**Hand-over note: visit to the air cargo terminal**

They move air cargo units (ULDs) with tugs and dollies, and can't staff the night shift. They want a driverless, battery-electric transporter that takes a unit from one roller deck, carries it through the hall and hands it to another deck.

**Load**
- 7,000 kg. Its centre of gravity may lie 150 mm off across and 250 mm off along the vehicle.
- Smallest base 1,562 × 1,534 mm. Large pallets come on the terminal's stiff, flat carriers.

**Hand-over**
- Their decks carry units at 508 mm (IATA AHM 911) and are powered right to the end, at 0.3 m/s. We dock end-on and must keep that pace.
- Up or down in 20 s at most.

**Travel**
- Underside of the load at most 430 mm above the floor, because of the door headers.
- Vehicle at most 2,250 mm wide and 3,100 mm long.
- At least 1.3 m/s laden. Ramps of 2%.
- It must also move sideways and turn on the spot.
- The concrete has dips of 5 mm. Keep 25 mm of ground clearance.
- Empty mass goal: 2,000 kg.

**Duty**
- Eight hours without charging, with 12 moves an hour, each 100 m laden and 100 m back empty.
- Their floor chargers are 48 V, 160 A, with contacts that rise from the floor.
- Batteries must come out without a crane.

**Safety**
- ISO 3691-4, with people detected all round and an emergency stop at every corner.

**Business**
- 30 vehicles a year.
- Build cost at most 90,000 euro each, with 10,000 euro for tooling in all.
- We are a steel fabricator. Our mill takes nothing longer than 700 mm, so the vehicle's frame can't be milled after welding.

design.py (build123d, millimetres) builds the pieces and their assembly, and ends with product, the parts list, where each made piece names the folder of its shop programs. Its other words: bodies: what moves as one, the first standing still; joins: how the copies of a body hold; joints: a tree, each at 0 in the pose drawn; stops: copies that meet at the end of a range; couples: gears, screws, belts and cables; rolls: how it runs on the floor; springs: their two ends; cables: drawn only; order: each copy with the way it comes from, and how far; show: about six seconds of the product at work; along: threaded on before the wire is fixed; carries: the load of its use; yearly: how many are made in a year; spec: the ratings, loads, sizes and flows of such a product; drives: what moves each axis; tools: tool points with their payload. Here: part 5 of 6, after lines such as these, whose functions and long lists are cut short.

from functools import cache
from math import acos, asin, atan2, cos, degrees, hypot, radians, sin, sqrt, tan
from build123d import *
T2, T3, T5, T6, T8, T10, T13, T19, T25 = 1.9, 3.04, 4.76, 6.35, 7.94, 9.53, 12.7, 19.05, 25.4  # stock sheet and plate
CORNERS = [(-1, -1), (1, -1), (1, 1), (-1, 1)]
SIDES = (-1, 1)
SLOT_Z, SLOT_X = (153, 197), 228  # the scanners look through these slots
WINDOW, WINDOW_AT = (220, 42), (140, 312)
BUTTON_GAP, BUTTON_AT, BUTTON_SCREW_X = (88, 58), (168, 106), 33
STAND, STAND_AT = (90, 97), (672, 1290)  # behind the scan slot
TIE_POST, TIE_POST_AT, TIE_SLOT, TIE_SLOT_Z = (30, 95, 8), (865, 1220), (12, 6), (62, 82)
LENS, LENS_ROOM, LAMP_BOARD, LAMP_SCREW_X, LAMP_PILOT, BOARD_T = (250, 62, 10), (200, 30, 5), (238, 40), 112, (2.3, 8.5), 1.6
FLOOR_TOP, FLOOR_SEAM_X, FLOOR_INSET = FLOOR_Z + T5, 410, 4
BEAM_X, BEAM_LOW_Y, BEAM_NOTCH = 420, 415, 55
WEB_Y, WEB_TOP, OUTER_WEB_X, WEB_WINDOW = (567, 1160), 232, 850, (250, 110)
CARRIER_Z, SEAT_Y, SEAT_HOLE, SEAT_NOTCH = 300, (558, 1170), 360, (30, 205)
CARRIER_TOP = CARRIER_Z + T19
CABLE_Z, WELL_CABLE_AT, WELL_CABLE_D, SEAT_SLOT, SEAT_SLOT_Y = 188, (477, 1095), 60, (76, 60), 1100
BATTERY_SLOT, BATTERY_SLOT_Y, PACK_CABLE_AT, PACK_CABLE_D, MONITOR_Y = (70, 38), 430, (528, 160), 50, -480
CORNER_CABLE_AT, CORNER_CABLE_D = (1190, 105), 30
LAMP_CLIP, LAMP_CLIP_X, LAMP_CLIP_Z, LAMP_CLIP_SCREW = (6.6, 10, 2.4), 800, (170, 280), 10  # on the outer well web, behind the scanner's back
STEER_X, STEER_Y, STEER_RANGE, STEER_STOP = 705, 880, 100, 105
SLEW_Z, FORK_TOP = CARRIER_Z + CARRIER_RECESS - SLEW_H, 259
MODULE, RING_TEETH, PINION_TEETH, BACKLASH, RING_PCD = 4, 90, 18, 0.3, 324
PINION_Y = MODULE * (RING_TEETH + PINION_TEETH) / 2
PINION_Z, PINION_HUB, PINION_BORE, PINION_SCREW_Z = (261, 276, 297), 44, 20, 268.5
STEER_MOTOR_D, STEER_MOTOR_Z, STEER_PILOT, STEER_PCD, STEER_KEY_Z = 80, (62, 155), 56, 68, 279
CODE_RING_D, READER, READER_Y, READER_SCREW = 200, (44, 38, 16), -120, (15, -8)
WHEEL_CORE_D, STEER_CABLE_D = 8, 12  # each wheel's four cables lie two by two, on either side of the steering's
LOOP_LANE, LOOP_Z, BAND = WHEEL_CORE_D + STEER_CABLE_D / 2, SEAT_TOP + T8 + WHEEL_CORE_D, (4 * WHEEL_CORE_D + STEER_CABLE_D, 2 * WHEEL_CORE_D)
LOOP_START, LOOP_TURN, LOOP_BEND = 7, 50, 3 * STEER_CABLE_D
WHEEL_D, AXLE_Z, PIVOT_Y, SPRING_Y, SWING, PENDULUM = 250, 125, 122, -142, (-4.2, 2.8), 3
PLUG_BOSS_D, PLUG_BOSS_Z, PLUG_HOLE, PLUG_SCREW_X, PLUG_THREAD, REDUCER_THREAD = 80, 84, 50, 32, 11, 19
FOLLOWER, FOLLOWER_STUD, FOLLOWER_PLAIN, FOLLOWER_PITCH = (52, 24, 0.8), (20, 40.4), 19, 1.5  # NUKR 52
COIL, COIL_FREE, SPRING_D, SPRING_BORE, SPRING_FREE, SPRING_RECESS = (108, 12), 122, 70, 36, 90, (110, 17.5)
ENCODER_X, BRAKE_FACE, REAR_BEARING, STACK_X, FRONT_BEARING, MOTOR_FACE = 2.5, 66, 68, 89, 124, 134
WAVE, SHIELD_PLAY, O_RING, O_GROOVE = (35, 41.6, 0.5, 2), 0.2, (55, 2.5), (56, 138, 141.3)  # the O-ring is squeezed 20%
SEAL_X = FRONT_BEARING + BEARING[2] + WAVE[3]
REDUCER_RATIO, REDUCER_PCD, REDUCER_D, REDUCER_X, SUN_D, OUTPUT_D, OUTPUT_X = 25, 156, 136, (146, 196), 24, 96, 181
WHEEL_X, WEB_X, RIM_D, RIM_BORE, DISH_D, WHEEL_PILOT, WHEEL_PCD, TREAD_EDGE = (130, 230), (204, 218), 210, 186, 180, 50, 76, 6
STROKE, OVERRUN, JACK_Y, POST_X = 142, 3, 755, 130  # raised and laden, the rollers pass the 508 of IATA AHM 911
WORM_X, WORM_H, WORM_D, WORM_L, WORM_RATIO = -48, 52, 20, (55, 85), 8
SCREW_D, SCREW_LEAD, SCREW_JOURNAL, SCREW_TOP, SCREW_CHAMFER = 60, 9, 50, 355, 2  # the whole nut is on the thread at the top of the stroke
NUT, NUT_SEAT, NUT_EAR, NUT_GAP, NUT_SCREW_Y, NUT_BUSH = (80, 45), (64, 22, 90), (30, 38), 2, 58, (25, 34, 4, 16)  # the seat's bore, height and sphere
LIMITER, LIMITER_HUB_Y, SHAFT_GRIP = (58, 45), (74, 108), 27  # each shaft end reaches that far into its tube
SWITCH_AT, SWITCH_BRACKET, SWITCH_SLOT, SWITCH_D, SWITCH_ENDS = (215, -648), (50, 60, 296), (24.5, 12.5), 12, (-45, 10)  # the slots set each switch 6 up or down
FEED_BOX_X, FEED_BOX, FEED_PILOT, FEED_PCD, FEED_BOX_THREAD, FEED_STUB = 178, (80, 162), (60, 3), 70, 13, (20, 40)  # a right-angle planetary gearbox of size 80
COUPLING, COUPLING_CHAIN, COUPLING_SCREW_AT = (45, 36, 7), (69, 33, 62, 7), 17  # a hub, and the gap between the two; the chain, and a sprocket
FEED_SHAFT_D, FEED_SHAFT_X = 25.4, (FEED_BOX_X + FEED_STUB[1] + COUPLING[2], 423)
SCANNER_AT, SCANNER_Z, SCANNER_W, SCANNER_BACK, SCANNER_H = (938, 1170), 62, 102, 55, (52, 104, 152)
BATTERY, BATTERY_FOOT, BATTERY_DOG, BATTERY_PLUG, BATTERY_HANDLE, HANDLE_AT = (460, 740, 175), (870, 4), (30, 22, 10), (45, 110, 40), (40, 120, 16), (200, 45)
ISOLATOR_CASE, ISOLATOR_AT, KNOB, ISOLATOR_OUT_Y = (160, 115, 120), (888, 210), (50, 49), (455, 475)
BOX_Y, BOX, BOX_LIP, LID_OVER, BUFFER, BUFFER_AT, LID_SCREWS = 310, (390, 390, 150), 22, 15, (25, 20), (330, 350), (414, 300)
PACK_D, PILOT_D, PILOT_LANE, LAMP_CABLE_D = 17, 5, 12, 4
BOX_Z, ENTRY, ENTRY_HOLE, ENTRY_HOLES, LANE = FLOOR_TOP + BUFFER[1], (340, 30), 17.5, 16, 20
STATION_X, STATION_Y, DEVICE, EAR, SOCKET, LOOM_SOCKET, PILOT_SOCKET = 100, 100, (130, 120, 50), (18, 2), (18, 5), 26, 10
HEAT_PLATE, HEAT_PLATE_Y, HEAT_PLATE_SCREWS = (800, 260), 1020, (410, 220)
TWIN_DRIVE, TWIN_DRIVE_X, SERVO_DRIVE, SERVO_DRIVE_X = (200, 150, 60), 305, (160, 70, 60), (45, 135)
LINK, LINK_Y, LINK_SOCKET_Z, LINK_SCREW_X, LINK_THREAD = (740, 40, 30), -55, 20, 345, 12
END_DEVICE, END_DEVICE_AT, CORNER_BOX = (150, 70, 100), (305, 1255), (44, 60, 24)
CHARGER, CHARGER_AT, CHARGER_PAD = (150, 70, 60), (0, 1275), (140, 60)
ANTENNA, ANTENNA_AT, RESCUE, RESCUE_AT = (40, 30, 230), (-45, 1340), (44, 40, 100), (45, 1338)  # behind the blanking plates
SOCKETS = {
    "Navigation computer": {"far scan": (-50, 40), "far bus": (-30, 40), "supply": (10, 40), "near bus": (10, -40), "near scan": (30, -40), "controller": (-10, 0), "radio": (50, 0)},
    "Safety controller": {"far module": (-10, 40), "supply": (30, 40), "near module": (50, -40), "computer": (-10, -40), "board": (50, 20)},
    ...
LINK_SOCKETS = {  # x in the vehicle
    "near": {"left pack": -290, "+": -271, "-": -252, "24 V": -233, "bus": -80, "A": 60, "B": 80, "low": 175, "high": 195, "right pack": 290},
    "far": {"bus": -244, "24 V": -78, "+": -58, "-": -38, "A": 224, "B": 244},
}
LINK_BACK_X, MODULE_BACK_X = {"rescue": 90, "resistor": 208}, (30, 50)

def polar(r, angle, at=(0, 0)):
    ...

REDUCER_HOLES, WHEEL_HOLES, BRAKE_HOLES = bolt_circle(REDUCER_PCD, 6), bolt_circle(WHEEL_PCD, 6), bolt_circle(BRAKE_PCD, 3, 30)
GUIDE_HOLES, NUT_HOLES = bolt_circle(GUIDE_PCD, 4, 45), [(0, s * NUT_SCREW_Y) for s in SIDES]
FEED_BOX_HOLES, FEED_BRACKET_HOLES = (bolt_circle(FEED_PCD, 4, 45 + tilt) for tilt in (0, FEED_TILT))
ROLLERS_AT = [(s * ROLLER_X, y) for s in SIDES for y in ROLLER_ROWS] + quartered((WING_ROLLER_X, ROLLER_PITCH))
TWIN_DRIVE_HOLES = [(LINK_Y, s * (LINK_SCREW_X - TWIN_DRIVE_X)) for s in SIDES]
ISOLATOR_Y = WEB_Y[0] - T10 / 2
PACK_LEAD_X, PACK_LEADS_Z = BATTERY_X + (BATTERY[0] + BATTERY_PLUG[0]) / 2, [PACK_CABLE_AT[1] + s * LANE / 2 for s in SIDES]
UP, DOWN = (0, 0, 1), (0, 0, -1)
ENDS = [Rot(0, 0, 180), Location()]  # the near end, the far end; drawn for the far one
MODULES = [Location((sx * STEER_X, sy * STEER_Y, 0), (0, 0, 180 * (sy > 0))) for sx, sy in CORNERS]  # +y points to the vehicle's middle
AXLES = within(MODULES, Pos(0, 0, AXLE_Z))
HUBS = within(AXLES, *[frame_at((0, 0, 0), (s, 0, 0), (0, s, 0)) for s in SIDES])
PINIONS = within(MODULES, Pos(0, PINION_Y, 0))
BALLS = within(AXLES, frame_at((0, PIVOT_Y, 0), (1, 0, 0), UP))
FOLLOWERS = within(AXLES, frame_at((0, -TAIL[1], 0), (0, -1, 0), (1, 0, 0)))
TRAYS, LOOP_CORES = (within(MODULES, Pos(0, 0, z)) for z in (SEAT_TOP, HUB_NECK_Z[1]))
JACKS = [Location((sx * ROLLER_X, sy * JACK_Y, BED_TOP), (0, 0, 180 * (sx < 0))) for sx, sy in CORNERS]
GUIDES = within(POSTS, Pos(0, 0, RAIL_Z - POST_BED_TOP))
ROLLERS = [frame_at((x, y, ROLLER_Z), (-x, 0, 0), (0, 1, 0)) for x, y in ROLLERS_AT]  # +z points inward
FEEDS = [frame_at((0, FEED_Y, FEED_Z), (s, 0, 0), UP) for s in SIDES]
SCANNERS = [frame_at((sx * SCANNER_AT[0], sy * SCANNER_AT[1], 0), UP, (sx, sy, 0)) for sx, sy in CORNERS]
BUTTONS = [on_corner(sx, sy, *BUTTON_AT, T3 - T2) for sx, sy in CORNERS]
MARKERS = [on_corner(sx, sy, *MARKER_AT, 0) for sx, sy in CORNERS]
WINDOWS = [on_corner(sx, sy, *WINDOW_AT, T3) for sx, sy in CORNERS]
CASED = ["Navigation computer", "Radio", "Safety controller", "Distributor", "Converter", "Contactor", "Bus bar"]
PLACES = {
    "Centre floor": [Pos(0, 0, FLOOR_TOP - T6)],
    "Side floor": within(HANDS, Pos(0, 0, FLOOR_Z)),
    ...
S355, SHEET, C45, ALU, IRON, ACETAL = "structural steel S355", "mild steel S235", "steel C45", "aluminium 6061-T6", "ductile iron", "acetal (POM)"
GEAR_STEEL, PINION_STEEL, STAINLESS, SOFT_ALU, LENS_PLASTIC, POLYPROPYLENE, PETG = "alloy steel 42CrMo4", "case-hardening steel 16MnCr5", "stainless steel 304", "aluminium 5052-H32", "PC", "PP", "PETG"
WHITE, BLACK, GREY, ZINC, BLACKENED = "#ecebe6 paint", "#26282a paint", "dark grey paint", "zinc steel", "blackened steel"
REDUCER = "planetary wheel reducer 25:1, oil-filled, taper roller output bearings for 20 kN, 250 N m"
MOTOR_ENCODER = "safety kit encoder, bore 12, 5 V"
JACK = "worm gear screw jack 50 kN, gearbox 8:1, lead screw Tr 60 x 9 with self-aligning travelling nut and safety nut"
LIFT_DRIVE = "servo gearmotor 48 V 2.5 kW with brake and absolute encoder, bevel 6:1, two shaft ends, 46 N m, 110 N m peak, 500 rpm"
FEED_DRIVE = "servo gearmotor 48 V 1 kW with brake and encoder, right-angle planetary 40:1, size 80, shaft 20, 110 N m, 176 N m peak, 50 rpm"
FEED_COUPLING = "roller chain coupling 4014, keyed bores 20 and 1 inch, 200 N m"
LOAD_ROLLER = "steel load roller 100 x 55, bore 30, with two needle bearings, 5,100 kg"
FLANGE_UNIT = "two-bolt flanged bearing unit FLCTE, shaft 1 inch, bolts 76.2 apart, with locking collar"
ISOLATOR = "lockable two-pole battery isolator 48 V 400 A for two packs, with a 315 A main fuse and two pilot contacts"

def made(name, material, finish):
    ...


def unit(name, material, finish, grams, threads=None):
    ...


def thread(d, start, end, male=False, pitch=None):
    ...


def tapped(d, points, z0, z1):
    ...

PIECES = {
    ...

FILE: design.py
    "Encoder ring": unit(MOTOR_ENCODER, "steel", "blackened steel", 50),
    "Brake screw": {"bought": "ISO4762 M5x60"},
    "Reducer case": unit(REDUCER, "steel", "blackened steel", 5600),
    "Reducer sun": unit(REDUCER, "steel", "bright steel", 90),
    "Reducer output": unit(REDUCER, "steel", "bright steel", 1500, tapped(10, WHEEL_HOLES, WEB_X[0], WEB_X[0] - 20)),
    "Reducer screw": {"bought": "ISO4762 M8x35"},
    "Wheel hub": made("Wheel hub", IRON, GREY),
    "Tread": unit("press-on tyre 250 x 100 x 210, cast polyurethane 93 Shore A on a steel band, 2,200 kg", "polyurethane on steel", "#b98a5e rubber", 4000),
    "Wheel screw": {"bought": "ISO4762 M10x30"},
    "Jack case": unit(JACK, "ductile iron", "#2d5c9a paint", 9000),
    "Jack worm": unit(JACK, "steel", "bright steel", 700),
    "Jack screw": unit(JACK, "steel", "bright steel", 5500),
    "Jack nut": unit(JACK, "bronze", "bronze", 1500, tapped(12, NUT_HOLES, -NUT_GAP, -NUT_GAP - NUT_EAR[1])),
    "Nut seat": unit(JACK, "steel", "bright steel", 280),
    "Safety nut": unit(JACK, "bronze", "bronze", 300),
    "Foot screw": {"bought": "ISO4762 M12x25"},
    "Nut bush": unit("flanged rubber bush 25 x 19 on a steel sleeve for M12", "rubber NR", "black rubber", 24),
    "Nut washer": unit("large washer ISO 7093 M12 x 37", "steel", "zinc steel", 22),
    "Nut screw": {"bought": "ISO4762 M12x50"},
    "Lift gearmotor": unit(LIFT_DRIVE, "steel and aluminium", "black paint", 15000),
    "Lift output": unit(LIFT_DRIVE, "steel", "bright steel", 800),
    "Lift motor screw": {"bought": "ISO4762 M10x25"},
    "Torque limiter": unit("friction torque limiter 5 to 70 N m, set to 37, bore 20, stub 20", "steel", "blackened steel", 950),
    "Connecting shaft": made("Connecting shaft", S355, ZINC),
    "Cross pin": unit("slotted spring pin ISO 8752 6 x 30, heavy duty, 26.04 kN", "spring steel", "oiled spring steel", 3.9),
    "Guide post": made("Guide post", C45, "ground steel"),
    "Post screw": {"bought": "ISO4017 M16x45", "finish": ZINC},
    "Post cap": made("Post cap", S355, ZINC),
    "Cap screw": {"bought": "ISO4017 M16x35", "finish": ZINC},
    "Guide housing": made("Guide housing", C45, BLACKENED),
    "Guide sleeve": unit("bonded rubber bush between two steel tubes, 44 x 60 x 30, 4 kN/mm", "steel and rubber", "black rubber", 130),
    "Guide bush": unit("wrapped composite bush 40 x 44 x 30", "mild steel strip with sintered bronze and PTFE lining", "tin-plated steel", 59),
    "Guide washer": unit("thick washer DIN 7349 M8 x 21 x 4", "steel", "zinc steel", 9),
    "Guide screw": {"bought": "ISO4762 M8x30"},
    "Switch bracket": made("Switch bracket", SHEET, ZINC),
    "Switch screw": {"bought": "ISO4762 M6x12"},
    "Limit switch": unit("inductive proximity switch M12 x 1, 24 V, range 4", "brass", "nickel", 25, [thread(SWITCH_D, *((0, 0, z) for z in SWITCH_ENDS), True, 1)]),
    "Switch nut": {"bought": "ISO4035 M12x1"},
    "Switch flag": made("Switch flag", S355, BLACK),
    "Table grid": made("Table grid", S355, BLACK),
    "Wing grid": made("Wing grid", S355, BLACK),
    "Roller rail": made("Roller rail", S355, BLACK),
    "Wing rail": made("Wing rail", S355, BLACK),
    "Wing beam": made("Wing beam", S355, BLACK),
    "Table tie": made("Table tie", S355, BLACK),
    "Lift rib": made("Lift rib", S355, BLACK),
    "Inner lift rib": made("Inner lift rib", S355, BLACK),
    "Lift beam": made("Lift beam", S355, BLACK),
    "End deck": made("End deck", SHEET, BLACK),
    "Centre deck": made("Centre deck", SHEET, BLACK),
    "Short deck": made("Short deck", SHEET, BLACK),
    "Wing deck": made("Wing deck", SHEET, BLACK),
    "Deck screw": {"bought": "ISO7380 M6x10", "finish": ZINC},
    "Deck plug": unit("oblong hole plug 24 x 14 for 3 mm sheet", "LDPE", "#9a9c9e plastic", 2),
    "Pad": made("Pad", ACETAL, "#e9e9df plastic"),
    "Small pad": made("Small pad", ACETAL, "#e9e9df plastic"),
    "Pad screw": {"bought": "ISO7380 M4x12", "finish": ZINC},
    "Roller": unit(LOAD_ROLLER, "steel", "#6e6a60 paint", 2750),
    "Roller sleeve": unit(LOAD_ROLLER, "steel", "bright steel", 340),
    "Roller axle": made("Roller axle", GEAR_STEEL, ZINC),
    "Roller circlip": {**unit("shaft circlip DIN 471 30 x 1.5, groove 28.6 x 1.6", "spring steel", "blackened spring steel", 3.3), "flexible": True},
    "Feed shaft": made("Feed shaft", C45, "steel"),
    "Feed wheel": unit("polyurethane drive wheel 130 x 55, bore 1 inch, keyed, 600 kg", "polyurethane on cast iron", "#6b5a45 plastic", 2600),
    "Feed spacer": made("Feed spacer", C45, ZINC),
    "Feed key": unit("square parallel key 1/4 inch x 40", "steel C45", "bright steel", 12),
    "Coupling key": unit("square parallel key 1/4 inch x 32", "steel C45", "bright steel", 9.6),
    "Output key": unit("parallel key DIN6885 A 6 x 6 x 28, steel C45", "steel C45", "bright steel", 7.5),
    "Flange unit": unit(FLANGE_UNIT, "cast iron", "black paint", 230),
    "Flange insert": unit(FLANGE_UNIT, "bearing steel", "bright steel", 110),
    "Flange screw": {"bought": "ISO4762 M8x20"},
    "Feed gearmotor": unit(FEED_DRIVE, "aluminium and steel", "#77797a paint", 4600, tapped(6, FEED_BOX_HOLES, FEED_BOX_X, FEED_BOX_X - FEED_BOX_THREAD)),
    "Feed motor": unit(FEED_DRIVE, "aluminium and steel", BLACK, 4200),
    "Feed output": unit(FEED_DRIVE, "steel", "bright steel", 400),
    "Feed bracket": made("Feed bracket", S355, "#77797a paint"),
    "Gearbox screw": {"bought": "ISO4762 M6x30"},
    **{name: unit(FEED_COUPLING, "steel", "blackened steel", grams, [thread(6, (-COUPLING[0] / 2, 0, COUPLING_SCREW_AT), (-d / 2, 0, COUPLING_SCREW_AT))])
       for name, grams, d in (("Motor coupling", 650, FEED_STUB[0]), ("Shaft coupling", 400, FEED_SHAFT_D))},
    "Coupling screw": {"bought": "ISO4026 M6x12"},
    "Feed washer": unit("large washer ISO 7093 M10 x 30", "steel", "zinc steel", 12),
    "Feed screw": {"bought": "ISO4762 M10x30"},
    "Feed guard": made("Feed guard", SHEET, BLACK),
    "Guard screw": {"bought": "ISO7380 M6x12", "finish": ZINC},
    "Load sensor": unit("flat inductive sensor 24 V, range 20", "PBT", "#3fae7c plastic", 70),
    "Sensor screw": {"bought": "ISO4762 M4x16"},
    "Battery": unit("lithium iron phosphate battery 51.2 V 175 Ah, 300 A, with fuse, contactor with pilot input, BMS, protection and thermistors", "steel case", "#33363a paint", 100000),
    "Battery screw": {"bought": "ISO4762 M8x16"},
    "Buffer": unit("rubber buffer 25 x 20, stud M6 x 6 and M6 thread", "rubber", "black rubber", 26, [thread(6, (0, 0, 0), (0, 0, -6), True), *tapped(6, [(0, 0)], BUFFER[1], BUFFER[1] - 8)]),
    "Box tray": made("Box tray", SHEET, ZINC),
    "Tray screw": {"bought": "ISO7380 M6x8", "finish": ZINC},
    "Box lid": made("Box lid", SHEET, ZINC),
    "Lid screw": {"bought": "ISO7380 M4x8", "finish": ZINC},
    "Entry plate": unit("cable entry plate with 16 membrane grommets, for a 340 x 30 slot in 2 mm sheet, IP54", "rubber EPDM", "black rubber", 40),
    "Seat grommet": unit("edge grommet for a 76 x 60 slot in 19 mm plate", "rubber EPDM", "black rubber", 22),
    "Beam grommet": unit("cable grommet for a 60 hole in 13 mm plate", "rubber EPDM", "black rubber", 14),
    "Pack grommet": unit("cable grommet for a 50 hole in 13 mm plate", "rubber EPDM", "black rubber", 12),
    "Corner grommet": unit("cable grommet for a 30 hole in 13 mm plate", "rubber EPDM", "black rubber", 7),
    "Battery grommet": unit("edge grommet for a 70 x 38 slot in 13 mm plate", "rubber EPDM", "black rubber", 14),
    "Web grommet": unit("edge grommet for a 300 x 46 slot in 10 mm plate", "rubber EPDM", "black rubber", 42),
    "Side grommet": unit("edge grommet for a 110 x 46 slot in 10 mm plate", "rubber EPDM", "black rubber", 18),
    "Clinch nut": {"bought": "CLINCH M4"},
    "Standoff": {"bought": "STANDOFF M3x10"},
    "Stop board": made("Stop board", "FR4", "green"),
    "Board screw": {"bought": "ISO4762 M3x6"},
    "Navigation computer": unit("fanless navigation computer 24 V 40 W, EtherCAT and Ethernet", "aluminium", "black anodised aluminium", 1300),
    "Radio": unit("wireless link with inertial sensor 24 V 8 W", "aluminium", "#2d5c9a paint", 600),
    "Safety controller": unit("safety controller 24 V 10 W, two channels, with safe speed monitoring over FSoE", "PC", "#e6c619 plastic", 600),
    "Main switch": unit(ISOLATOR, "PBT", "grey plastic", 2200),
    "Switch knob": unit(ISOLATOR, "PBT", "red plastic", 30),
    "Contactor": unit("twin main contactor with precharge 48 V 400 A, coils 24 V 12 W, mirror contacts, and fused taps of 160 A and 25 A", "PBT", "black plastic", 1600),
    "Bus bar": unit("distribution block 48 V 400 A, with two 200 A fuses", "PBT and copper", "grey plastic", 1200),
    "Converter": unit("DC converter 48 V to 24 V 40 A", "aluminium", "aluminium", 1300),
    "Distributor": unit("fused distributor 24 V 40 A, with two brake contactors in series", "PBT and copper", "grey plastic", 700),
    "Heat plate": made("Heat plate", SOFT_ALU, "aluminium"),
    "Plate screw": {"bought": "ISO4762 M5x12"},
    "Twin drive": unit("twin servo drive 48 V, 2 x 30 A, 80 A peak, with safe stop, safe torque off and safe brake control", "aluminium", "#2b2f36 paint", 2600,
                       tapped(5, TWIN_DRIVE_HOLES, TWIN_DRIVE[2], TWIN_DRIVE[2] - LINK_THREAD)),
    "Lift drive": unit("servo drive 48 V, 80 A, 160 A peak, with safe stop, safe torque off and safe brake control", "aluminium", "#2b2f36 paint", 1200),
    "Servo drive": unit("servo drive 48 V, 40 A, 80 A peak, with safe stop, safe torque off and safe brake control", "aluminium", "#2b2f36 paint", 1000),
    "Near drive link": unit("plug-on link for six drives, 48 V 200 A fused to each, 24 V, brakes, bus, two enable lines, four sensor inputs", "PBT and copper", "grey plastic", 1600),
    "Far drive link": unit("plug-on link for six drives, 48 V 200 A fused to each, 24 V, brakes, bus, two enable lines", "PBT and copper", "grey plastic", 1500),
    "Link screw": {"bought": "ISO4762 M5x40"},
    "Safety module": unit("safety input module 24 V 6 W with an Ethernet switch, M12 sockets", "PBT", "black plastic", 700),
    "Braking resistor": unit("braking chopper with resistor 48 V 300 W and thermal switch", "aluminium", "#4a5058 paint", 1800),
    "Corner box": unit("M12 distributor, four keyed sockets, 24 V", "PBT", "black plastic", 110),
    "Corner box screw": {"bought": "ISO7380 M4x8", "finish": ZINC},
    "Device screw": {"bought": "ISO7380 M4x8", "finish": ZINC},
    "Charging contacts": unit("charging contact plate 48 V 160 A, with a fuse and a relay that its pilot contact closes", "PBT and copper", "black plastic", 1100),
    "Antenna": unit("antenna 2.4 and 5 GHz in a radome", "PC", "grey plastic", 90),
    "Rescue socket": unit("socket 24 V 20 A for a rescue pendant that releases the brakes", "PBT", "#c0281e plastic", 180),
}


def of(name, k=0, shares=1):
    """The copies of a piece, or the k-th of that many equal shares of them."""
    each = len(PLACES[name]) // shares
    return [f"{name}-{k * each + i + 1}" for i in range(each)]


def one(name, k=0):
    return f"{name}-{k + 1}"


def share(k, shares, *names):
    return [copy for name in names for copy in of(name, k, shares)]


def point(place, local=(0, 0, 0)):
    return tuple((place * Pos(*local)).position)


def way(place, local=UP):
    return tuple(round(v, 6) for v in Vector(point(place, local)) - place.position)


# ---------------------------------------------------------------- what moves

WELLS = ["near left", "near right", "far right", "far left"]
WHEELS = [f"{well} {twin}" for well in WELLS for twin in "ab"]
HAND_NAMES = ["left", "right"]
BODIES, JOINTS, COUPLES, DRIVES, STOPS = {"frame": []}, [], [], [], []


def hinge(name, on, place, copies, axis=None, **more):
    BODIES[name] = copies
    JOINTS.append({"name": name, "type": "hinge", "on": on, "moves": name, "at": point(place), "axis": axis or way(place), **more})


for m, well in enumerate(WELLS):
    hinge(f"steer {well}", "frame", MODULES[m] * Pos(0, 0, SLEW_Z), range=[-STEER_RANGE, STEER_RANGE], copies=share(
        m, 4, "Fork plate", "Fork cheek", "Keeper cheek", "Horn", "Rocking stop", "Pinion guard", "Steering hub", "Slewing inner ring", "Fork screw", "Steering gearmotor", "Gearmotor screw", "Fork stop", "Angle ring",
        "Loop core", "Core screw", "Cable clamp", "Clamp screw", "Clamp nut", "Pivot pin", "Pivot spacer", "Keeper plate", "Keeper screw", "Spring seat", "Coil spring", "Spring sleeve", "Axle spring", "Spring washer", "Spring screw"))
    hinge(f"pinion {well}", f"steer {well}", PINIONS[m] * Pos(0, 0, PINION_Z[0]), share(m, 4, "Steering pinion", "Steering output", "Pinion key", "Pinion screw"))
    # A wheel droops only where the floor falls away under it
    hinge(f"swing {well}", f"steer {well}", BALLS[m], [one("Pivot ball", m)], range=list(SWING))
    hinge(f"pendulum {well}", f"swing {well}", BALLS[m], axis=way(AXLES[m], (0, 1, 0)), range=[-PENDULUM, PENDULUM], copies=share(
        m, 4, "Axle housing", "Pivot race", "Pivot circlip", "Follower stud", "Axle plug", "Plug screw", "Motor housing", "Stator", "Bearing outer ring", "End shield", "Wave washer", "Pilot O-ring",
        "Shaft seal", "Brake", "Encoder", "Brake screw", "Reducer case", "Reducer screw"))
    hinge(f"follower {well}", f"pendulum {well}", FOLLOWERS[m] * Pos(0, 0, FOLLOWER[1] / 2), [one("Follower roller", m)])
    COUPLES.append({"follows": f"pinion {well}", "drive": f"steer {well}", "ratio": RING_TEETH / PINION_TEETH, "between": [one("Steering pinion", m), one("Ring gear", m)]})
    DRIVES.append({"joint": f"steer {well}", "by": [one("Steering gearmotor", m), one("Steering output", m)], "rated": 560, "peak": 800, "speed": 45, "brake": True})
    STOPS += [{"joint": f"swing {well}", "at": at, "between": [one("Axle housing", m), one(stop, m)]} for at, stop in zip(SWING, ("Spring sleeve", "Spring washer"))]
    STOPS += [{"joint": f"pendulum {well}", "at": s * PENDULUM, "between": [one("Axle housing", m), stop]} for s, stop in zip(SIDES[::-1], of("Rocking stop", m, 4))]
for w, wheel in enumerate(WHEELS):
    axle = f"pendulum {WELLS[w // 2]}"
    hinge(f"wheel {wheel}", axle, HUBS[w] * Pos(0, 0, sum(WHEEL_X) / 2), share(w, 8, "Wheel hub", "Tread", "Reducer output", "Wheel screw"), (1, 0, 0))
    hinge(f"rotor {wheel}", axle, HUBS[w] * Pos(0, 0, STACK_X), share(w, 8, "Rotor shaft", "Rotor", "Bearing inner ring", "Rotor key", "Brake disc", "Encoder ring", "Reducer sun"), (1, 0, 0))
    COUPLES.append({"follows": f"rotor {wheel}", "drive": f"wheel {wheel}", "ratio": REDUCER_RATIO, "between": [one("Reducer sun", w), one("Reducer output", w)], "unit": True})
    DRIVES.append({"joint": f"wheel {wheel}", "by": [one("Stator", w), one("Rotor", w)], "rated": 85, "peak": 210, "speed": 690, "brake": True})

BODIES["table"] = share(0, 1, "Table grid", "Wing grid", "Roller rail", "Wing rail", "Wing beam", "Table tie", "Lift rib", "Inner lift rib", "Lift beam", "End deck", "Centre deck", "Short deck", "Wing deck",
                        "Deck screw", "Pad", "Small pad", "Pad screw", "Roller sleeve", "Roller axle", "Roller circlip", "Flange unit", "Flange screw", "Feed gearmotor", "Feed motor", "Feed bracket",
                        "Gearbox screw", "Feed screw", "Feed washer", "Deck plug", "Switch flag", "Feed guard", "Guard screw", "Load sensor", "Sensor screw", "Jack nut", "Nut seat", "Safety nut",
                        "Nut bush", "Nut washer", "Nut screw", "Guide housing", "Guide sleeve", "Guide bush", "Guide washer", "Guide screw")
JOINTS.append({"name": "lift", "type": "slide", "on": "frame", "moves": "table", "at": point(GUIDES[0]), "axis": UP, "range": [-OVERRUN, STROKE + OVERRUN]})
STOPS += [{"joint": "lift", "at": -OVERRUN, "between": ["Wing beam-1", "Main beam-1"]}, {"joint": "lift", "at": STROKE + OVERRUN, "between": ["Guide housing-1", "Post cap-1"]}]
for k, well in enumerate(WELLS):
    hinge(f"jack {well}", "frame", JACKS[k] * Pos(0, 0, WORM_H), [one("Jack screw", k)])
    COUPLES.append({"follows": f"jack {well}", "drive": "lift", "ratio": -360 / SCREW_LEAD, "between": [one("Jack screw", k), one("Jack nut", k)], "unit": True})
for h, hand in enumerate(HAND_NAMES):
    mine = [k for k, (sx, _) in enumerate(CORNERS) if sx == SIDES[h]]
    hinge(f"lift shaft {hand}", "frame", PLACES["Lift output"][h], [one("Lift output", h), *(c for k in mine for c in share(k, 4, "Jack worm", "Torque limiter", "Connecting shaft", "Cross pin"))])
    COUPLES.append({"follows": f"lift shaft {hand}", "drive": f"jack {WELLS[mine[0]]}", "ratio": WORM_RATIO, "between": [one("Jack worm", mine[0]), one("Jack screw", mine[0])], "unit": True})
    # Of the gearmotor's peak of 110 N m, the torque limiter before each jack passes 37, which is the jack's 50 kN.
    DRIVES.append({"joint": "lift", "by": [one("Lift gearmotor", h), one("Lift output", h)], "rated": 61000, "peak": 100000, "speed": 9.4, "brake": True})
    hinge(f"feed {hand}", "table", PLACES["Feed wheel"][h], axis=(1, 0, 0), copies=share(
        h, 2, "Feed shaft", "Feed wheel", "Feed spacer", "Feed key", "Flange insert", "Feed output", "Output key", "Motor coupling", "Shaft coupling", "Coupling key", "Coupling screw"))
    DRIVES.append({"joint": f"feed {hand}", "by": [one("Feed gearmotor", h), one("Feed output", h)], "rated": 100, "peak": 160, "speed": 300, "brake": True})
for k, place in enumerate(ROLLERS):
    hinge(f"roller {k + 1}", "table", place, [one("Roller", k)], (1, 0, 0))

# The coil carries the empty vehicle's module and follows the floor; the rubber spring in it takes up the load.
AXLE_SPRINGS = [{"copy": one(name, m), "from": [f"steer {well}", point(PLACES[name][m])], "to": [f"pendulum {well}", point(AXLES[m], (0, SPRING_Y, SPRING_RECESS[1]))]}
                for name in ("Coil spring", "Axle spring") for m, well in enumerate(WELLS)]
BEARING_SPRINGS = [{"copy": one("Wave washer", w), "from": [f"pendulum {WELLS[w // 2]}", point(hub, (0, 0, SEAL_X))], "to": [f"pendulum {WELLS[w // 2]}", point(hub, (0, 0, SEAL_X - WAVE[3]))]}
                   for w, hub in enumerate(HUBS)]

# ---------------------------------------------------------------- joins
# Welds are MAG fillets, all round where rails and wing beams are halved into each other. The signal windows lie in an elastic adhesive.
# The loop trays' rims are welded on with hot air.
# Every screw of the wheel modules, the lift and the table goes in with threadlocker, which is not listed

JOINS = []


def join(how, first, *others):
    JOINS.extend([first, other, how] for other in others)


NUTS_IN = of("Clinch nut")  # four in the lips of each box, then two for each cased unit
BOX_NUTS = [NUTS_IN[:4] + NUTS_IN[8:14] + of("Standoff"), NUTS_IN[4:8] + NUTS_IN[14:]]
for h in (0, 1):
    join("weld", one("Side floor", h), "Centre floor-1", one("Main beam", h), one("Sill", h))
    join("weld", one("Main beam", h), *share(0, 1, "Centre web", "Bed rib", "End web"), one("Top frame", h))
    join("weld", one("Top frame", h), one("Sill", h))
    join("weld", one("Wing grid", h), "Table grid-1", *of("Wing rail", h, 2), *of("Wing beam"))
    join("weld", one("Wing beam", h), *share(0, 1, "Roller rail", "Wing rail"))
    join("weld", one("Lift beam", h), *of("Roller rail"), one("Lift rib", h), one("Inner lift rib", h))
    for rib in of("Bed rib", h, 2):
        join("weld", rib, *share(h, 2, "Jack bed", "Post bed"))
    join("weld", one("End skirt", h), *of("Skirt lug", h, 2))
    join("press", one("Box tray", h), *BOX_NUTS[h])
    join("glue", one("Sill", h), *of("Skirt shim")[12 * h:12 * h + 12])
join("weld", "Centre floor-1", *share(0, 1, "Centre web", "Bed rib", "End web", "Jack bed", "Post bed", "Motor bed"))
join("weld", "Centre web-2", "Lead shelf-1")
join("weld", "Table grid-1", *share(0, 1, "Roller rail", "Table tie"))
join("weld", "Lift beam-1", "Switch flag-1")
PLUGGED = dict(zip(("Centre deck-1", "Short deck-1", "End deck-1", "End deck-2"), of("Deck plug")))
for deck, plug in PLUGGED.items():
    join("press", deck, plug)
for rail in ("Roller rail-1", "Roller rail-3"):
    join("weld", rail, *share(0, 1, "Table tie", "Lift rib", "Inner lift rib"))
for k, (sx, _) in enumerate(CORNERS):
    h = SIDES.index(sx)
    join("weld", one("Side floor", h), *share(k, 4, "Inner well web", "Outer well web", "Corner post", "Plug stand", "Tie post", "Battery rail", "Battery guide"))
    join("weld", one("Main beam", h), *share(k, 4, "Inner well web", "Outer well web", "Seat", "Jack bed"))
    join("weld", one("Sill", h), *share(k, 4, "Inner well web", "Seat"))
    join("weld", one("Seat", k), *share(k, 4, "Inner well web", "Outer well web", "Pocket", "Seat stop"))
    join("weld", one("Side cover", h), one("Hatch ring", k))
    join("weld", one("Fork plate", k), *share(k, 4, "Fork cheek", "Keeper cheek", "Horn", "Rocking stop", "Pinion guard", "Fork stop"))
    join("weld", one("Loop tray", k), one("Loop rim", k))
    join("glue", one("Steering hub", k), one("Angle ring", k))
    join("press", one("Axle housing", k), one("Pivot race", k))
    join("glue", one("Side floor", h), of("Skirt shim")[k - 4])
    join("press", one("Torque limiter", k), of("Cross pin", k, 4)[0])
    join("press", one("Connecting shaft", k), *of("Cross pin", k, 4)[1:])
    join("press", one("Guide sleeve", k), *share(k, 4, "Guide housing", "Guide bush"))
    join("glue", one("End skirt", k // 2), one("Signal window", k))
for w in range(len(WHEELS)):
    join("glue", one("Motor housing", w), one("Stator", w))
    join("glue", one("Rotor shaft", w), *share(w, 8, "Rotor", "Encoder ring", "Brake disc"))  # of the brake, only the keyed hub
    join("press", one("Rotor shaft", w), *of("Bearing inner ring", w, 8))
    join("press", one("End shield", w), one("Shaft seal", w))
    join("press", one("Wheel hub", w), one("Tread", w))

# ---------------------------------------------------------------- order of assembly

ORDER = []


def put(copies, side=None, travel=100):
    return {"put": copies, **({"from": side, "travel": travel} if side else {})}


def along(name, k=0, shares=1, local=UP, travel=70):
    """Steps for copies that each come in along their own axis; those that come the same way go together."""
    steps = {}
    for copy in of(name, k, shares):
        steps.setdefault(way(PLACES[name][int(copy.rpartition("-")[2]) - 1], local), []).append(copy)
    return [put(copies, side, travel) for side, copies in steps.items()]


def group(name, *steps):
    ORDER.append({"group": name, "steps": list(steps)})
    return [f"@{name}"]


FRAME = group("frame", put(["Centre floor-1"]), put(of("Side floor"), UP), put(of("Main beam"), UP, 400), put(share(0, 1, "Jack bed", "Post bed", "Motor bed"), UP, 400),
              put(share(0, 1, "Centre web", "Bed rib"), UP, 400), put(share(0, 1, "End web", "Lead shelf"), UP, 400), put(share(0, 1, "Inner well web", "Outer well web", "Corner post", "Plug stand", "Tie post", "Battery rail"), UP, 400),
              put(of("Battery guide"), UP, 400), put(of("Sill"), UP, 400), put(of("Seat"), UP),
              put(share(0, 1, "Pocket", "Seat stop"), UP), put(of("Top frame"), UP))
ORDER.append(put(FRAME))
for m, tray in enumerate(TRAYS):
    ORDER.append(put(group(f"loop tray {m + 1}", put([one("Loop tray", m)]), put([one("Loop rim", m)], UP)), way(tray, (0, -1, 0)), 800))
ORDER += [*along("Loop tray screw", travel=20), *along("Slide strip", local=(1, 0, 0), travel=600), put(of("Strip screw")[::2], UP, 400),
          *(step for name in ("Seat", "Beam", "Pack", "Corner", "Battery", "Web", "Side") for step in along(f"{name} grommet", travel=25)),
          put(of("Lead cleat"), UP), *along("Cleat screw"), *along("Lamp clip", travel=20), *along("Clip screw", travel=20)]
for k, (sx, sy) in enumerate(CORNERS):
    ORDER += [put(of("Skirt shim")[6 * k:6 * k + 6], (SIDES[k // 2], 0, 0)), put([of("Skirt shim")[k - 4]], (0, sy, 0)), {"put": [one("Strip screw", 2 * k + 1)], "path": [[0, 0, 30], [100 * sx, 0, 0]]}]

for m, well in enumerate(WELLS):
    motors, wheels = [], []
    for w in (2 * m, 2 * m + 1):
        out, back, keys = way(HUBS[w]), way(HUBS[w], DOWN), of("Rotor key", w, 8)
        bearings = [share(k, 16, "Bearing inner ring", "Bearing outer ring") for k in (2 * w, 2 * w + 1)]
        rotor = group(f"rotor {w + 1}", put([one("Rotor shaft", w)]), put([one("Rotor", w)], back, 130), put(bearings[0], back), put(bearings[1], out), put(keys, way(HUBS[w], (1, 0, 0)), 40))
        shield = group(f"shield {w + 1}", put([one("End shield", w)]), put([one("Shaft seal", w)], out, 20), put([one("Wave washer", w)], back, 20), put([one("Pilot O-ring", w)], out, 10))
        motor = group(f"motor {w + 1}", put([one("Motor housing", w)]), put([one("Stator", w)], out), put(rotor, out, 150), put(shield, out), put(share(w, 8, "Brake", "Brake disc"), back),
                      put(share(w, 8, "Encoder", "Encoder ring"), back, 30), *along("Brake screw", w, 8))
        wheel = group(f"wheel {w + 1}", put([one("Wheel hub", w)]), put([one("Tread", w)], out, 110))
        motors += [put(motor, out, 150), put(share(w, 8, "Reducer case", "Reducer sun", "Reducer output"), out), *along("Reducer screw", w, 8)]
        wheels += [put(wheel, out), *along("Wheel screw", w, 8)]
    fork = group(f"fork {m + 1}", put([one("Fork plate", m)]), put(share(m, 4, "Fork cheek", "Keeper cheek", "Horn", "Rocking stop"), DOWN), put(share(m, 4, "Pinion guard", "Fork stop"), UP))
    carrier = group(f"carrier {m + 1}", put([one("Ring carrier", m)]), put([one("Ring gear", m)], DOWN), *along("Ring screw", m, 4))
    core = group(f"loop core {m + 1}", put([one("Loop core", m)]), put([one("Cable clamp", m)], UP), *along("Clamp screw", m, 4), *along("Clamp nut", m, 4, travel=20))
    # The motors' leads are drawn out through the boss and plugged, and their spare turn goes back in under the axle plug
    axle = group(f"axle {m + 1}", put([one("Axle housing", m)]), put(share(m, 4, "Pivot ball", "Pivot race"), way(BALLS[m]), 40), *along("Pivot circlip", m, 4, travel=15),
                 put(share(m, 4, "Follower stud", "Follower roller"), way(FOLLOWERS[m])), *motors, put([one("Axle plug", m)], UP, 30), *along("Plug screw", m, 4))
    # A module is built and its mesh set on the bench; it rises into the frame, which stands on trestles, and six bolts hold it
    module = group(f"module {m + 1}", put(fork), put([one("Steering hub", m)], UP), put(share(m, 4, "Slewing inner ring", "Slewing outer ring"), UP),
                   *along("Fork screw", m, 4), put([one("Angle ring", m)], UP), put(share(m, 4, "Steering gearmotor", "Steering output"), DOWN), *along("Gearmotor screw", m, 4),
                   *along("Pinion key", m, 4, travel=15), put([one("Steering pinion", m)], UP), *along("Pinion screw", m, 4, travel=20), put(carrier, UP), *along("Seat screw", m, 4),
                   put([one("Angle reader", m)], UP), *along("Reader screw", m, 4), put(core, UP), *along("Core screw", m, 4), put([one("Spring seat", m)], DOWN, 160),
                   put([one("Spring sleeve", m)], DOWN), put(share(m, 4, "Axle spring", "Coil spring"), DOWN, 160), put(axle, DOWN, 250), put(of("Pivot spacer", m, 4), DOWN, 60),
                   *along("Pivot pin", m, 4, DOWN, 200), put([one("Keeper plate", m)], UP, 10), *along("Keeper screw", m, 4, travel=20), put([one("Spring washer", m)], DOWN), *along("Spring screw", m, 4, travel=190), *wheels,
                   put(of("Carrier shim", m, 4), UP))
    ORDER += [put(module, DOWN, 400), *along("Carrier bolt", m, 4, travel=45)]
for h in (0, 1):
    ORDER.append(put(share(h, 2, "Lift gearmotor", "Lift output"), UP, 400))
ORDER += [*along("Lift motor screw"), *along("Torque limiter", travel=45), *along("Connecting shaft", travel=1400)]
ORDER += [{"put": share(k, 4, "Jack case", "Jack worm", "Jack screw", "Jack nut", "Nut seat", "Safety nut"), "path": [[0, (SHAFT_GRIP + 1) * sy, 0], [0, 0, 400]]} for k, (_, sy) in enumerate(CORNERS)]
for k, (sx, _) in enumerate(CORNERS):  # the inner screws pass under the nut's ears
    screws = of("Foot screw", k, 4)
    ORDER += [{"put": screws[:2], "path": [[0, 0, 100], [-sx * 40, 0, 0], [0, 0, 300]]}, put(screws[2:], UP, 400)]
ORDER += [*along("Cross pin"), put(of("Guide post"), UP), *along("Post screw"), put(["Switch bracket-1"], UP), *along("Switch screw"),
          {"put": of("Limit switch"), "path": [[0, 20, 0], [0, 0, 400]]}, *along("Switch nut", travel=45), put(of("Buffer"), UP)]
for h in (0, 1):
    ORDER.append(put(group(f"tray {h + 1}", put([one("Box tray", h)]), put(BOX_NUTS[h], DOWN, 15), *along("Entry plate", h, 2, travel=15)), UP, 400))
ORDER += [*along("Tray screw"), put(["Stop board-1"], UP),
          *along("Board screw"), put(of("Heat plate"), UP, 400), *along("Plate screw"),
          put(share(0, 1, *CASED, "Twin drive", "Lift drive", "Servo drive", "Safety module", "Braking resistor", "Charging contacts", "Antenna", "Rescue socket"), UP, 400),
          {"put": ["Main switch-1", "Switch knob-1"], "path": [[-100, 0, 0], [0, -200, 0], [0, 0, 400]]}, *along("Device screw", travel=15)[:-1],
          {"put": of("Device screw")[-2:], "path": [[0, -15, 0], [-100, 0, 0], [0, -200, 0], [0, 0, 400]]}, put(share(0, 1, "Near drive link", "Far drive link"), UP),
          *along("Link screw"), put(of("Box lid"), UP), *along("Lid screw")]
ORDER += [{"put": share(k, 4, name), "path": [[0, -20 * sy, 0], [0, 0, 100], [0, 300 * sy, 0]]} for name in ("Corner box", "Corner box screw") for k, (_, sy) in enumerate(CORNERS)]

table = [put(group("table frame", put(["Table grid-1"]), put(of("Roller rail"), DOWN), put(share(0, 1, "Table tie", "Lift rib", "Inner lift rib"), DOWN, 120), put(of("Wing beam"), DOWN, 120),
                   put(of("Wing rail"), DOWN, 120), put(of("Wing grid"), UP), put(of("Lift beam"), DOWN), put(["Switch flag-1"], DOWN)))]
table += [{"put": share(k, len(ROLLERS), "Roller", "Roller sleeve"), "path": [[0, 0, -50], [0, -10 * SIDES[y > 0], 0], [0, 0, -100]]} for k, (_, y) in enumerate(ROLLERS_AT)]
table += along("Roller axle", local=DOWN, travel=100) + along("Roller circlip", travel=15)
for h in (0, 1):
    out, back, spacers = way(FEEDS[h]), way(FEEDS[h], DOWN), of("Feed spacer", h, 2)
    shaft = group(f"feed shaft {h + 1}", put([one("Feed shaft", h)]), put([one("Feed key", h)], UP, 20))
    drive = group(f"feed drive {h + 1}", put(share(h, 2, "Feed gearmotor", "Feed motor", "Feed output")), put([one("Output key", h)], UP, 20), put([one("Feed bracket", h)], out),
                  *along("Gearbox screw", h, 2), put([one("Motor coupling", h)], out), *along("Coupling screw", 2 * h, 4, travel=20))
    table += [put([one("Feed wheel", h)], DOWN, 150), put(shaft, out, 280), put(spacers[:1], out), put(spacers[1:], back, 100),
              put(share(2 * h, 4, "Flange unit", "Flange insert"), out), put(share(2 * h + 1, 4, "Flange unit", "Flange insert"), back, 100), *along("Flange screw", h, 2),
              put([one("Coupling key", h)], UP, 20), put([one("Shaft coupling", h)], back, 45), *along("Coupling screw", 2 * h + 1, 4, travel=20),
              {"put": drive, "path": [[-SIDES[h] * COUPLING_CHAIN[1] / 2, 0, 0], [0, 0, -250]]}, *along("Feed washer", h, 2), *along("Feed screw", h, 2)]
table += [put(["Feed guard-1"], UP), *along("Guard screw"), put(of("Load sensor"), UP), *along("Sensor screw")]
ORDER += [put(group("table", *table), UP, 400), *along("Nut bush", travel=150), *along("Nut washer", travel=150), *along("Nut screw", travel=150)]
for k in range(4):
    ORDER.append(put(group(f"guide {k + 1}", put([one("Guide housing", k)]), put([one("Guide sleeve", k)], DOWN), put([one("Guide bush", k)], DOWN)), UP, 250))
ORDER += [*along("Guide washer"), *along("Guide screw"), put(of("Post cap"), UP), *along("Cap screw")]
ORDER += [*along("Battery", local=(1, 0, 0), travel=600), *along("Battery screw", travel=30), *along("Catch screw", travel=20)]  # and so it comes out, behind the side skirt

for k in range(4):
    scanner = group(f"scanner {k + 1}", put([one("Scanner bracket", k)]), put(share(k, 4, "Scanner base", "Scanner head"), UP), *along("Scanner screw", k, 4))
    button = group(f"button {k + 1}", put([one("Button plate", k)]), put(share(k, 4, "Stop body", "Stop head"), way(BUTTONS[k])), put([one("Stop nut", k)], way(BUTTONS[k], DOWN)),
                   put([one("Stop contacts", k)], way(BUTTONS[k], DOWN)))
    ORDER += [{"put": scanner, "path": [[0, 12 * CORNERS[k][1], 0], [200 * CORNERS[k][0], 0, 0]]}, put(button, way(BUTTONS[k]))]
ORDER += [*along("Bracket screw"), *along("Button screw")]
for e, end in enumerate(ENDS):
    skirt = group(f"skirt {e + 1}", put([one("End skirt", e)]), put(of("Skirt lug", e, 2), way(end, (0, -1, 0)), 50), *along("Signal window", e, 2, DOWN), *along("Lamp board", e, 2, DOWN), *along("Lamp screw", e, 2))
    ORDER += [put(skirt, way(end, (0, 1, 0)), 800), put([one("Right corner rail", e)], way(BUTTONS[2 * e])), put([one("Left corner rail", e)], way(BUTTONS[2 * e + 1]))]
ORDER += [*along("Lug screw", travel=20), *along("Marker lamp"), *along("Marker screw"), *along("Side skirt", local=(1, 0, 0)), *along("Switch skirt", local=(1, 0, 0)),
          *along("Side screw"), *along("Skirt washer"), *along("Skirt bolt"), *along("Blanking plate"), *along("Blank screw")]
for h, sx in enumerate(SIDES):
    ORDER.append(put(group(f"side cover {h + 1}", put([one("Side cover", h)]), put([one("Hatch ring", k) for k, corner in enumerate(CORNERS) if corner[0] == sx], DOWN)), UP))
    ORDER.append(put(group(f"wing deck {h + 1}", put([one("Wing deck", h)]), put(of("Pad", h, 2), UP), put(of("Pad screw")[6 * h:6 * h + 6], DOWN)), UP))
ORDER.append(put(group("centre deck", put(["Centre deck-1"]), put(of("Small pad"), UP), put(of("Pad screw")[12:], DOWN)), UP))
ORDER += [put(group(f"hatch {k + 1}", put([one("Hatch", k)]), put([one("Grip ring", k)], DOWN), *along("Grip screw", k, 4, travel=20)), UP) for k in range(4)]
ORDER += [put(share(0, 1, "End deck", "Short deck", "Right corner cover", "Left corner cover"), UP), *along("Deck plug", travel=15), *along("Deck screw"), *along("Cover screw"), *along("Hatch screw")]

# ---------------------------------------------------------------- cables
# 51.2 V rail: two packs of 175 Ah and 300 A each, through the isolator (315 A fuse) and the twin contactor to the bus bar, all in 95 mm2; from there
#   50 mm2 and a 200 A fuse to each end's drive link, which fuses each drive. The drives' current limits keep the rail under 300 A, and an end under 190.
#   Twin drives: 2 x 30 A, 80 A peak, 10 mm2 to each wheel. Steering: 12 A, 1.5 mm2. Lift: 60 A, 145 A peak, 16 mm2. Feed: 24 A, 38 A peak, 4 mm2.
#   Each pack has its own fuse and contactor, whose pilot cable runs through the isolator: with that open, the packs' leads are dead too.
#   Each link has a braking resistor. The charging contacts (160 A, 50 mm2) and the converter (25 A) have their own fuses ahead of the contactor.
# 24 V rail: converter, 40 A, to the fused distributor, which feeds the computer and its radio, the safety controller with the stop board, safety modules,
#   scanners and lamps, and each link: the drives' logic, and behind the two brake contactors the brakes (8 wheel, 4 steering, 2 lift, 2 feed, 1 A each).
# Traction: stator (three PTFE leads of 4 mm2), brake and encoder of each wheel lead to the axle plug. From there three flexing single cores (10 mm2, d 8) and a screened
#   cable for brake and encoder (d 8), in one braided sleeve, rise through the steering hub and wind on to the twin drive.
# Steering: one hybrid cable (motor, brake, encoder; d 12) the same way, and the angle reader's cable, to the outer servo drive of that corner.
# Lift: three single cores (16 mm2, d 9.5) and a cable for brake and encoder (d 8) from each gearmotor to an inner drive of the near end.
# Feed: a motor cable (d 11) and one for brake, encoder and load sensor (d 8) from each gearmotor to an inner drive of the far end; they roll in a loop for the stroke.
# Stop circuit: each stop button (2 NC) and scanner, with the corner's two lamps, leads to the corner box, on to the safety module and the safety controller.
#   The signal lamp's cable passes the scan plane behind the scanner, clipped to the well's web.
#   This has the drives ramp down (SS1), watches their safe encoders over the bus, and then drops the stop board's two channels. Each channel has its own
#   fuse, relay and cables: one to a main contactor, with its brake contactor and their mirror contacts, and one to each link's torque enable.
# The lift's two inductive switches see its flag 1 beyond each end of the stroke, and lead, as the packs' monitors do, to the near link and over the bus to computer and controller.
# Each scanner's Ethernet cable leads to its safety module's switch and on to the computer; the radio has an antenna at each end.
# Rescue: a pendant with a battery of its own, plugged in behind a blanking plate, opens the brakes while its button is held, so that the vehicle can be towed.
# Each cable ends in a keyed plug and is tied at its grommets and at both ends of a loop; plugs and ties are not drawn

CABLES = []
POWER, SIGNAL, PLUS = "orange rubber", "black rubber", "red rubber"
CABLE_BEND = 3.4  # diameters
RAIL_D, LIFT_CORE_D, FEED_D, LOGIC_D, BRAKE_CABLE_D = 13, 9.5, 11, 11, 8
HIGH_Z, HOOP_Z, FAN_Y, DIVE_Y = CABLE_Z + 14, 163, (610, 700), (835, 905)  # signals cross above the power cables; cables change lanes between the webs, and dive to the links


def runs(bend, *corners, body="frame"):
    """Points along straight runs with round corners."""
    bodies, points = [], []
    for corner in corners:
        if isinstance(corner, str):
            body = corner
        else:
            bodies.append(body)
            points.append(Vector(corner))
    ways = [(b - a).normalized() for a, b in zip(points, points[1:])]
    through = [(bodies[0], points[0], ways[0])]
    for body, at, before, after in zip(bodies[1:], points[1:], ways, ways[1:]):
        reach = bend * tan(radians(before.get_angle(after) / 2))
        through += [(body, at - before * reach, before), (body, at + after * reach, after)] if reach > 0.1 else [(body, at, after)]
    return [*through, (bodies[-1], points[-1], ways[-1])]


def spiral(place, start, end, steps, body):
    """Points from one (radius, angle) to another; place turns a point of the spiral's plane into one of the vehicle."""
    at = lambda u: Vector(place(*polar(*(a + u * (b - a) for a, b in zip(start, end)))))
    return [(body, at(k / steps), (at(k / steps + 0.001) - at(k / steps - 0.001)).normalized()) for k in range(steps + 1)]


def lay(d, finish, through):
    apart = [b for a, b in zip([None, *through], through) if a is None or (a[1] - b[1]).length > 0.5]
    CABLES.append({"d": d, "finish": finish, "through": [[b, [round(v, 2) for v in p], [round(v, 4) for v in w]] for b, p, w in apart]})


def cable(d, finish, *corners, body="frame"):
    lay(d, finish, runs(CABLE_BEND * d, *corners, body=body))


def loom(d, through):
    """A motor's three single cores and the cable for its brake and encoder lie two by two along one way, which starts square to x."""
    across, before, stations = Vector(1, 0, 0), through[0][2], []
    for body, at, heading in through:
        if before.cross(heading).length > 1e-6:
            across = across.rotate(Axis((0, 0, 0), before.cross(heading)), before.get_angle(heading))
        stations.append((body, at, heading, across))
        before = heading
    for (a, b), core in zip(CORNERS, 3 * [(d, POWER)] + [(BRAKE_CABLE_D, SIGNAL)]):
        lay(*core, [(body, at + (across * a + heading.cross(across) * b) * d / 2, heading) for body, at, heading, across in stations])


def terminal(name, socket, k=0):
    """The top of a socket on the k-th copy of a unit."""
    top = {"Stop board": BOARD_T, "Safety module": END_DEVICE[2], "Braking resistor": END_DEVICE[2], "Charging contacts": CHARGER[2], "Rescue socket": RESCUE[2]}.get(name, DEVICE[2])
    return point(PLACES[name][k], (*SOCKETS[name][socket], top + SOCKET[1]))


def above(at, z=CABLE_Z):
    return at[0], at[1], z


def hoop(d, finish, start, end, z=HOOP_Z):
    """A cable that rises from one socket and drops onto another."""
    cable(d, finish, start, above(start, z), above(end, z), end)


def to_link(end, socket, z=CABLE_Z):
    s, x = SIDES[end == "far"], LINK_SOCKETS[end][socket]
    return (x, s * DIVE_Y[0], z), (x, s * DIVE_Y[1], LINK_Z), (x, s * (HEAT_PLATE_Y + LINK_Y - LINK[1] / 2 - SOCKET[1]), LINK_Z)


def past_posts(start, end, socket):
    """From a socket straight out of its box, and between the guide posts to the link of that end."""
    s = SIDES[end == "far"]
    return start, above(start), (start[0], s * FAN_Y[0], CABLE_Z), (LINK_SOCKETS[end][socket], s * FAN_Y[1], CABLE_Z), *to_link(end, socket)


def to_lane(start, way, x, turn, z=CABLE_Z):
    """From a socket out of its box toward the other box (way), and that far from the middle across to the side lane at x."""
    out = start[0], -way * (BOX_Y - BOX[1] / 2 - 8), CABLE_Z
    return start, above(start), out, (start[0], -way * turn, z), (x, -way * turn + way * abs(x - start[0]) / 2, z)


DRIVE_TOP, BAY_TOP = FLOOR_TOP + T6 + SERVO_DRIVE[2] + SOCKET[1], BOX_Z + T2 + DEVICE[2]
LINK_Z, FIRST_ROW, SECOND_ROW = DRIVE_TOP - SOCKET[1] + LINK_SOCKET_Z, *(HEAT_PLATE_Y + at[0] for at in SOCKETS["Servo drive"].values())
PLUG_Z, RISER_Y, RISER_Z = (PLUG_BOSS_Z - 7, AXLE_Z + PLUG_BOSS_Z + 14), LOOP_START + LOOP_BEND, (246, 298)
LOOP_ANGLE, LOOP_R, LOOP_END = -degrees(atan2(LOOP_START, LOOP_TURN)), hypot(LOOP_START, LOOP_TURN) + LOOP_TURN, STEER_X - WELL_CABLE_AT[0]

for m, ((sx, sy), well) in enumerate(zip(CORNERS, WELLS)):
    def at(x, y, z):
        return sx * x, sy * y, z

    def module(x, y, z):
        return at(STEER_X + x, STEER_Y - y, z)

    def wound(lane):
        """From the clamp on the hub round the spiral, down through the seat and in through the main beam."""
        level, (x, y), wide = CABLE_Z - lane, WELL_CABLE_AT, LOOP_BEND + LOOP_LANE + lane
        first = spiral(lambda u, v: module(LOOP_TURN + u, v - LOOP_START, LOOP_Z), (LOOP_TURN - lane, 180), (LOOP_TURN - lane, 360 + LOOP_ANGLE), 3, fork)
        turns = spiral(lambda u, v: module(u, v, LOOP_Z), (LOOP_R - lane, LOOP_ANGLE), (LOOP_END - lane, 540), 12, "frame")
        down = runs(LOOP_BEND, at(x + lane, y - LOOP_BEND, LOOP_Z), at(x + lane, y, LOOP_Z), at(x + lane, y, LOOP_Z - LOOP_BEND))
        return first + turns[1:] + down + runs(wide, at(x + lane, y, level + wide), at(x + lane, y, level), at(x + lane - wide, y, level))

    fork, axle, inside = f"steer {well}", f"pendulum {well}", BEAM_X - 10
    for s in SIDES:
        for d, finish, x, start, end, plug in ((9, POWER, 4.7, (57.5, 52), (31, -170), -14), (3, PLUS, 19, (53, 0), (58, -200), -8), (4, SIGNAL, 11.7, (26, 30), (33, -180), -14)):
            spare = spiral(lambda u, v: module(s * x, u, AXLE_Z + v), start, end, 4, axle)
            stator = runs(0, module(s * (STACK_X - 5), 0, AXLE_Z + start[0]), module(s * 41, 0, AXLE_Z + start[0]), body=axle) if finish == POWER else []
            lay(d, finish, stator + spare + [(axle, Vector(module(s * x, plug, AXLE_Z + PLUG_Z[0])), Vector(UP))])
        lane, drop = s * LOOP_LANE, TWIN_DRIVE_X + s * SOCKETS["Twin drive"]["inner"][1]
        rise = runs(LOOP_BEND, axle, module(lane, 0, PLUG_Z[1]), module(lane, 0, RISER_Z[0]), fork, *(module(lane, y, z) for y, z in ((RISER_Y, RISER_Z[1]), (RISER_Y, LOOP_Z), (-LOOP_START, LOOP_Z))))
        loom(WHEEL_CORE_D, rise + wound(lane) + runs(LOOP_BEND, *(at(x, WELL_CABLE_AT[1], z) for x, z in ((inside, CABLE_Z - lane), (drop, CABLE_Z - lane), (drop, DRIVE_TOP)))))
    outer = SERVO_DRIVE_X[1]
    rise = runs(LOOP_BEND, *(module(0, y, z) for y, z in ((PINION_Y - 50, STEER_MOTOR_Z[1] + 10), (PINION_Y - 50, 208), (RISER_Y, 208), (RISER_Y, LOOP_Z), (-LOOP_START, LOOP_Z))), body=fork)
    lay(STEER_CABLE_D, POWER, rise + wound(0) + runs(LOOP_BEND, at(inside, WELL_CABLE_AT[1], CABLE_Z), at(inside - 10, WELL_CABLE_AT[1], CABLE_Z), at(340, SECOND_ROW, CABLE_Z),
                                                     at(outer, SECOND_ROW, CABLE_Z), at(outer, SECOND_ROW, DRIVE_TOP)))
    over, under, notch = CARRIER_TOP + READER[2] / 2, CARRIER_Z - 8, STEER_Y + SEAT_NOTCH[1] - 3
    cable(5, SIGNAL, module(0, READER_Y - READER[1] / 2, over), at(STEER_X, notch, over), at(STEER_X, notch, under), at(WELL_CABLE_AT[0], notch, under), at(WELL_CABLE_AT[0], notch, CABLE_Z),
          at(inside, notch, CABLE_Z), at(350, FIRST_ROW, CABLE_Z), at(outer, FIRST_ROW, CABLE_Z), at(outer, FIRST_ROW, DRIVE_TOP))

    row, edge, behind = STAND_AT[1] - 16, STAND_AT[0] + CORNER_BOX[0] / 2, TIE_POST_AT[1] - T5 / 2 - 3.5
    scanner_side = lambda z: (point(SCANNERS[m], (-20, sx * sy * SCANNER_W / 2, z)), at(TIE_POST_AT[0], behind, z))
    cable(6, SIGNAL, *scanner_side(95), at(820, behind, 95), at(740, row, 95), at(edge, row, 95))
    cable(5, SIGNAL, point(BUTTONS[m], (sx * sy * 9.85, 0, -38)), point(BUTTONS[m], (sx * sy * 48, 0, -38)), at(edge, row, BUTTON_AT[1]))
    cable(4, SIGNAL, point(MARKERS[m]), point(MARKERS[m], (0, 0, -75)), at(edge, row, 120))
    clipped, low = (LAMP_CLIP_X, WEB_Y[1] + (T10 + LAMP_CLIP[0]) / 2), SLOT_Z[0] - 10
    cable(LAMP_CABLE_D, SIGNAL, point(WINDOWS[m], (0, 0, -LENS[2] - BOARD_T)), point(WINDOWS[m], (0, 0, -60)), at(*clipped, WINDOW_AT[1]), at(*clipped, low), at(STAND_AT[0], row, low),
          at(STAND_AT[0], row, FLOOR_TOP + (STAND[1] + CORNER_BOX[1]) / 2))
    (hole_y, hole_z), near_first = CORNER_CABLE_AT, MODULE_BACK_X[::-1]
    for start, y, x in zip(([at(STAND_AT[0] - CORNER_BOX[0] / 2, row, hole_z), at(570, row, hole_z)], [*scanner_side(80), at(640, behind, 80)]), (hole_y + 3.5, hole_y - 3.5), near_first):
        socket = sx * x - sy * END_DEVICE_AT[0]
        cable(6, SIGNAL, *start, at(500, y, hole_z), (socket, sy * y, hole_z), (socket, sy * (END_DEVICE_AT[1] - END_DEVICE[1] / 2 - SOCKET[1]), hole_z))

PACK_FRONT, ISOLATOR_IN = BATTERY_PLUG[1] / 2, ISOLATOR_AT[0] - ISOLATOR_CASE[1] / 2 - SOCKET[1]
for pole, finish, z, out_y, s in zip("+-", (PLUS, SIGNAL), PACK_LEADS_Z, ISOLATOR_OUT_Y, SIDES):
    cable(PACK_D, finish, (PACK_LEAD_X, PACK_FRONT, z), (PACK_LEAD_X, ISOLATOR_Y - ISOLATOR_CASE[2] - SOCKET[1], z))
    cable(PACK_D, finish, (-PACK_LEAD_X, PACK_FRONT, z), (-PACK_LEAD_X, PACK_CABLE_AT[0], z), (ISOLATOR_IN, PACK_CABLE_AT[0], z))
    stud = terminal("Contactor", f"in {pole}")
    cable(PACK_D, finish, (ISOLATOR_IN, out_y, CABLE_Z), (740, out_y, CABLE_Z), (540, stud[1], CABLE_Z), above(stud), stud)
    cable(PACK_D, finish, *((k * (STATION_X - DEVICE[0] / 2), BOX_Y + STATION_Y + s * 45, BAY_TOP - 20) for k in (1, -1)))
    near, far, charge, pad = terminal("Bus bar", f"near {pole}"), terminal("Bus bar", f"far {pole}"), terminal("Contactor", f"charge {pole}"), terminal("Charging contacts", pole)
    cable(RAIL_D, finish, *to_lane(near, -1, LINK_SOCKETS["near"][pole], 55 - s * 7), *to_link("near", pole))
    cable(RAIL_D, finish, *past_posts(far, "far", pole))
    cable(RAIL_D, finish, charge, above(charge), (charge[0], FAN_Y[0], CABLE_Z), (s * 7, DIVE_Y[0], CABLE_Z), (s * 7, WEB_Y[1] - 40, CABLE_Z), above(pad), pad)
pilot_x, (pilot_y, pilot_z) = PACK_LEAD_X - PILOT_LANE, (PACK_CABLE_AT[0] - PILOT_LANE, PACK_CABLE_AT[1])
cable(PILOT_D, SIGNAL, (pilot_x, PACK_FRONT, pilot_z), (pilot_x, ISOLATOR_Y - ISOLATOR_CASE[2] - SOCKET[1], pilot_z))
lay(PILOT_D, SIGNAL, runs(CABLE_BEND * PACK_D - PILOT_LANE, (-pilot_x, PACK_FRONT, pilot_z), (-pilot_x, pilot_y, pilot_z), (ISOLATOR_IN, pilot_y, pilot_z)))
hoop(9, POWER, terminal("Contactor", "converter"), terminal("Converter", "in"))
hoop(9, PLUS, terminal("Converter", "out"), terminal("Distributor", "supply"))
hoop(8, PLUS, terminal("Distributor", "computer"), terminal("Navigation computer", "supply"), CABLE_Z)
hoop(8, PLUS, terminal("Distributor", "controller"), terminal("Safety controller", "supply"), CABLE_Z)
hoop(6, SIGNAL, terminal("Navigation computer", "controller"), terminal("Safety controller", "computer"))
hoop(6, SIGNAL, terminal("Navigation computer", "radio"), terminal("Radio", "computer"))
hoop(6, SIGNAL, terminal("Safety controller", "board"), terminal("Stop board", "controller"))
cable(LOGIC_D, PLUS, *to_lane(terminal("Distributor", "near"), -1, LINK_SOCKETS["near"]["24 V"], 34), *to_link("near", "24 V"))
cable(LOGIC_D, PLUS, *past_posts(terminal("Distributor", "far"), "far", "24 V"))
cable(6, SIGNAL, *past_posts(terminal("Navigation computer", "near bus"), "near", "bus"))
cable(6, SIGNAL, *to_lane(terminal("Navigation computer", "far bus"), 1, LINK_SOCKETS["far"]["bus"], 55, HIGH_Z), *to_link("far", "bus", HIGH_Z))
for channel, turn in zip("AB", (30, 55)):
    hoop(5, PLUS, terminal("Stop board", f"contactors {channel}"), terminal("Contactor", channel), CABLE_Z)
    hoop(5, PLUS, terminal("Contactor", f"brakes {channel}"), terminal("Distributor", channel))
    cable(5, PLUS, *past_posts(terminal("Stop board", f"near {channel}"), "near", channel))
    cable(5, PLUS, *to_lane(terminal("Stop board", f"far {channel}"), 1, LINK_SOCKETS["far"][channel], turn, HIGH_Z), *to_link("far", channel, HIGH_Z))
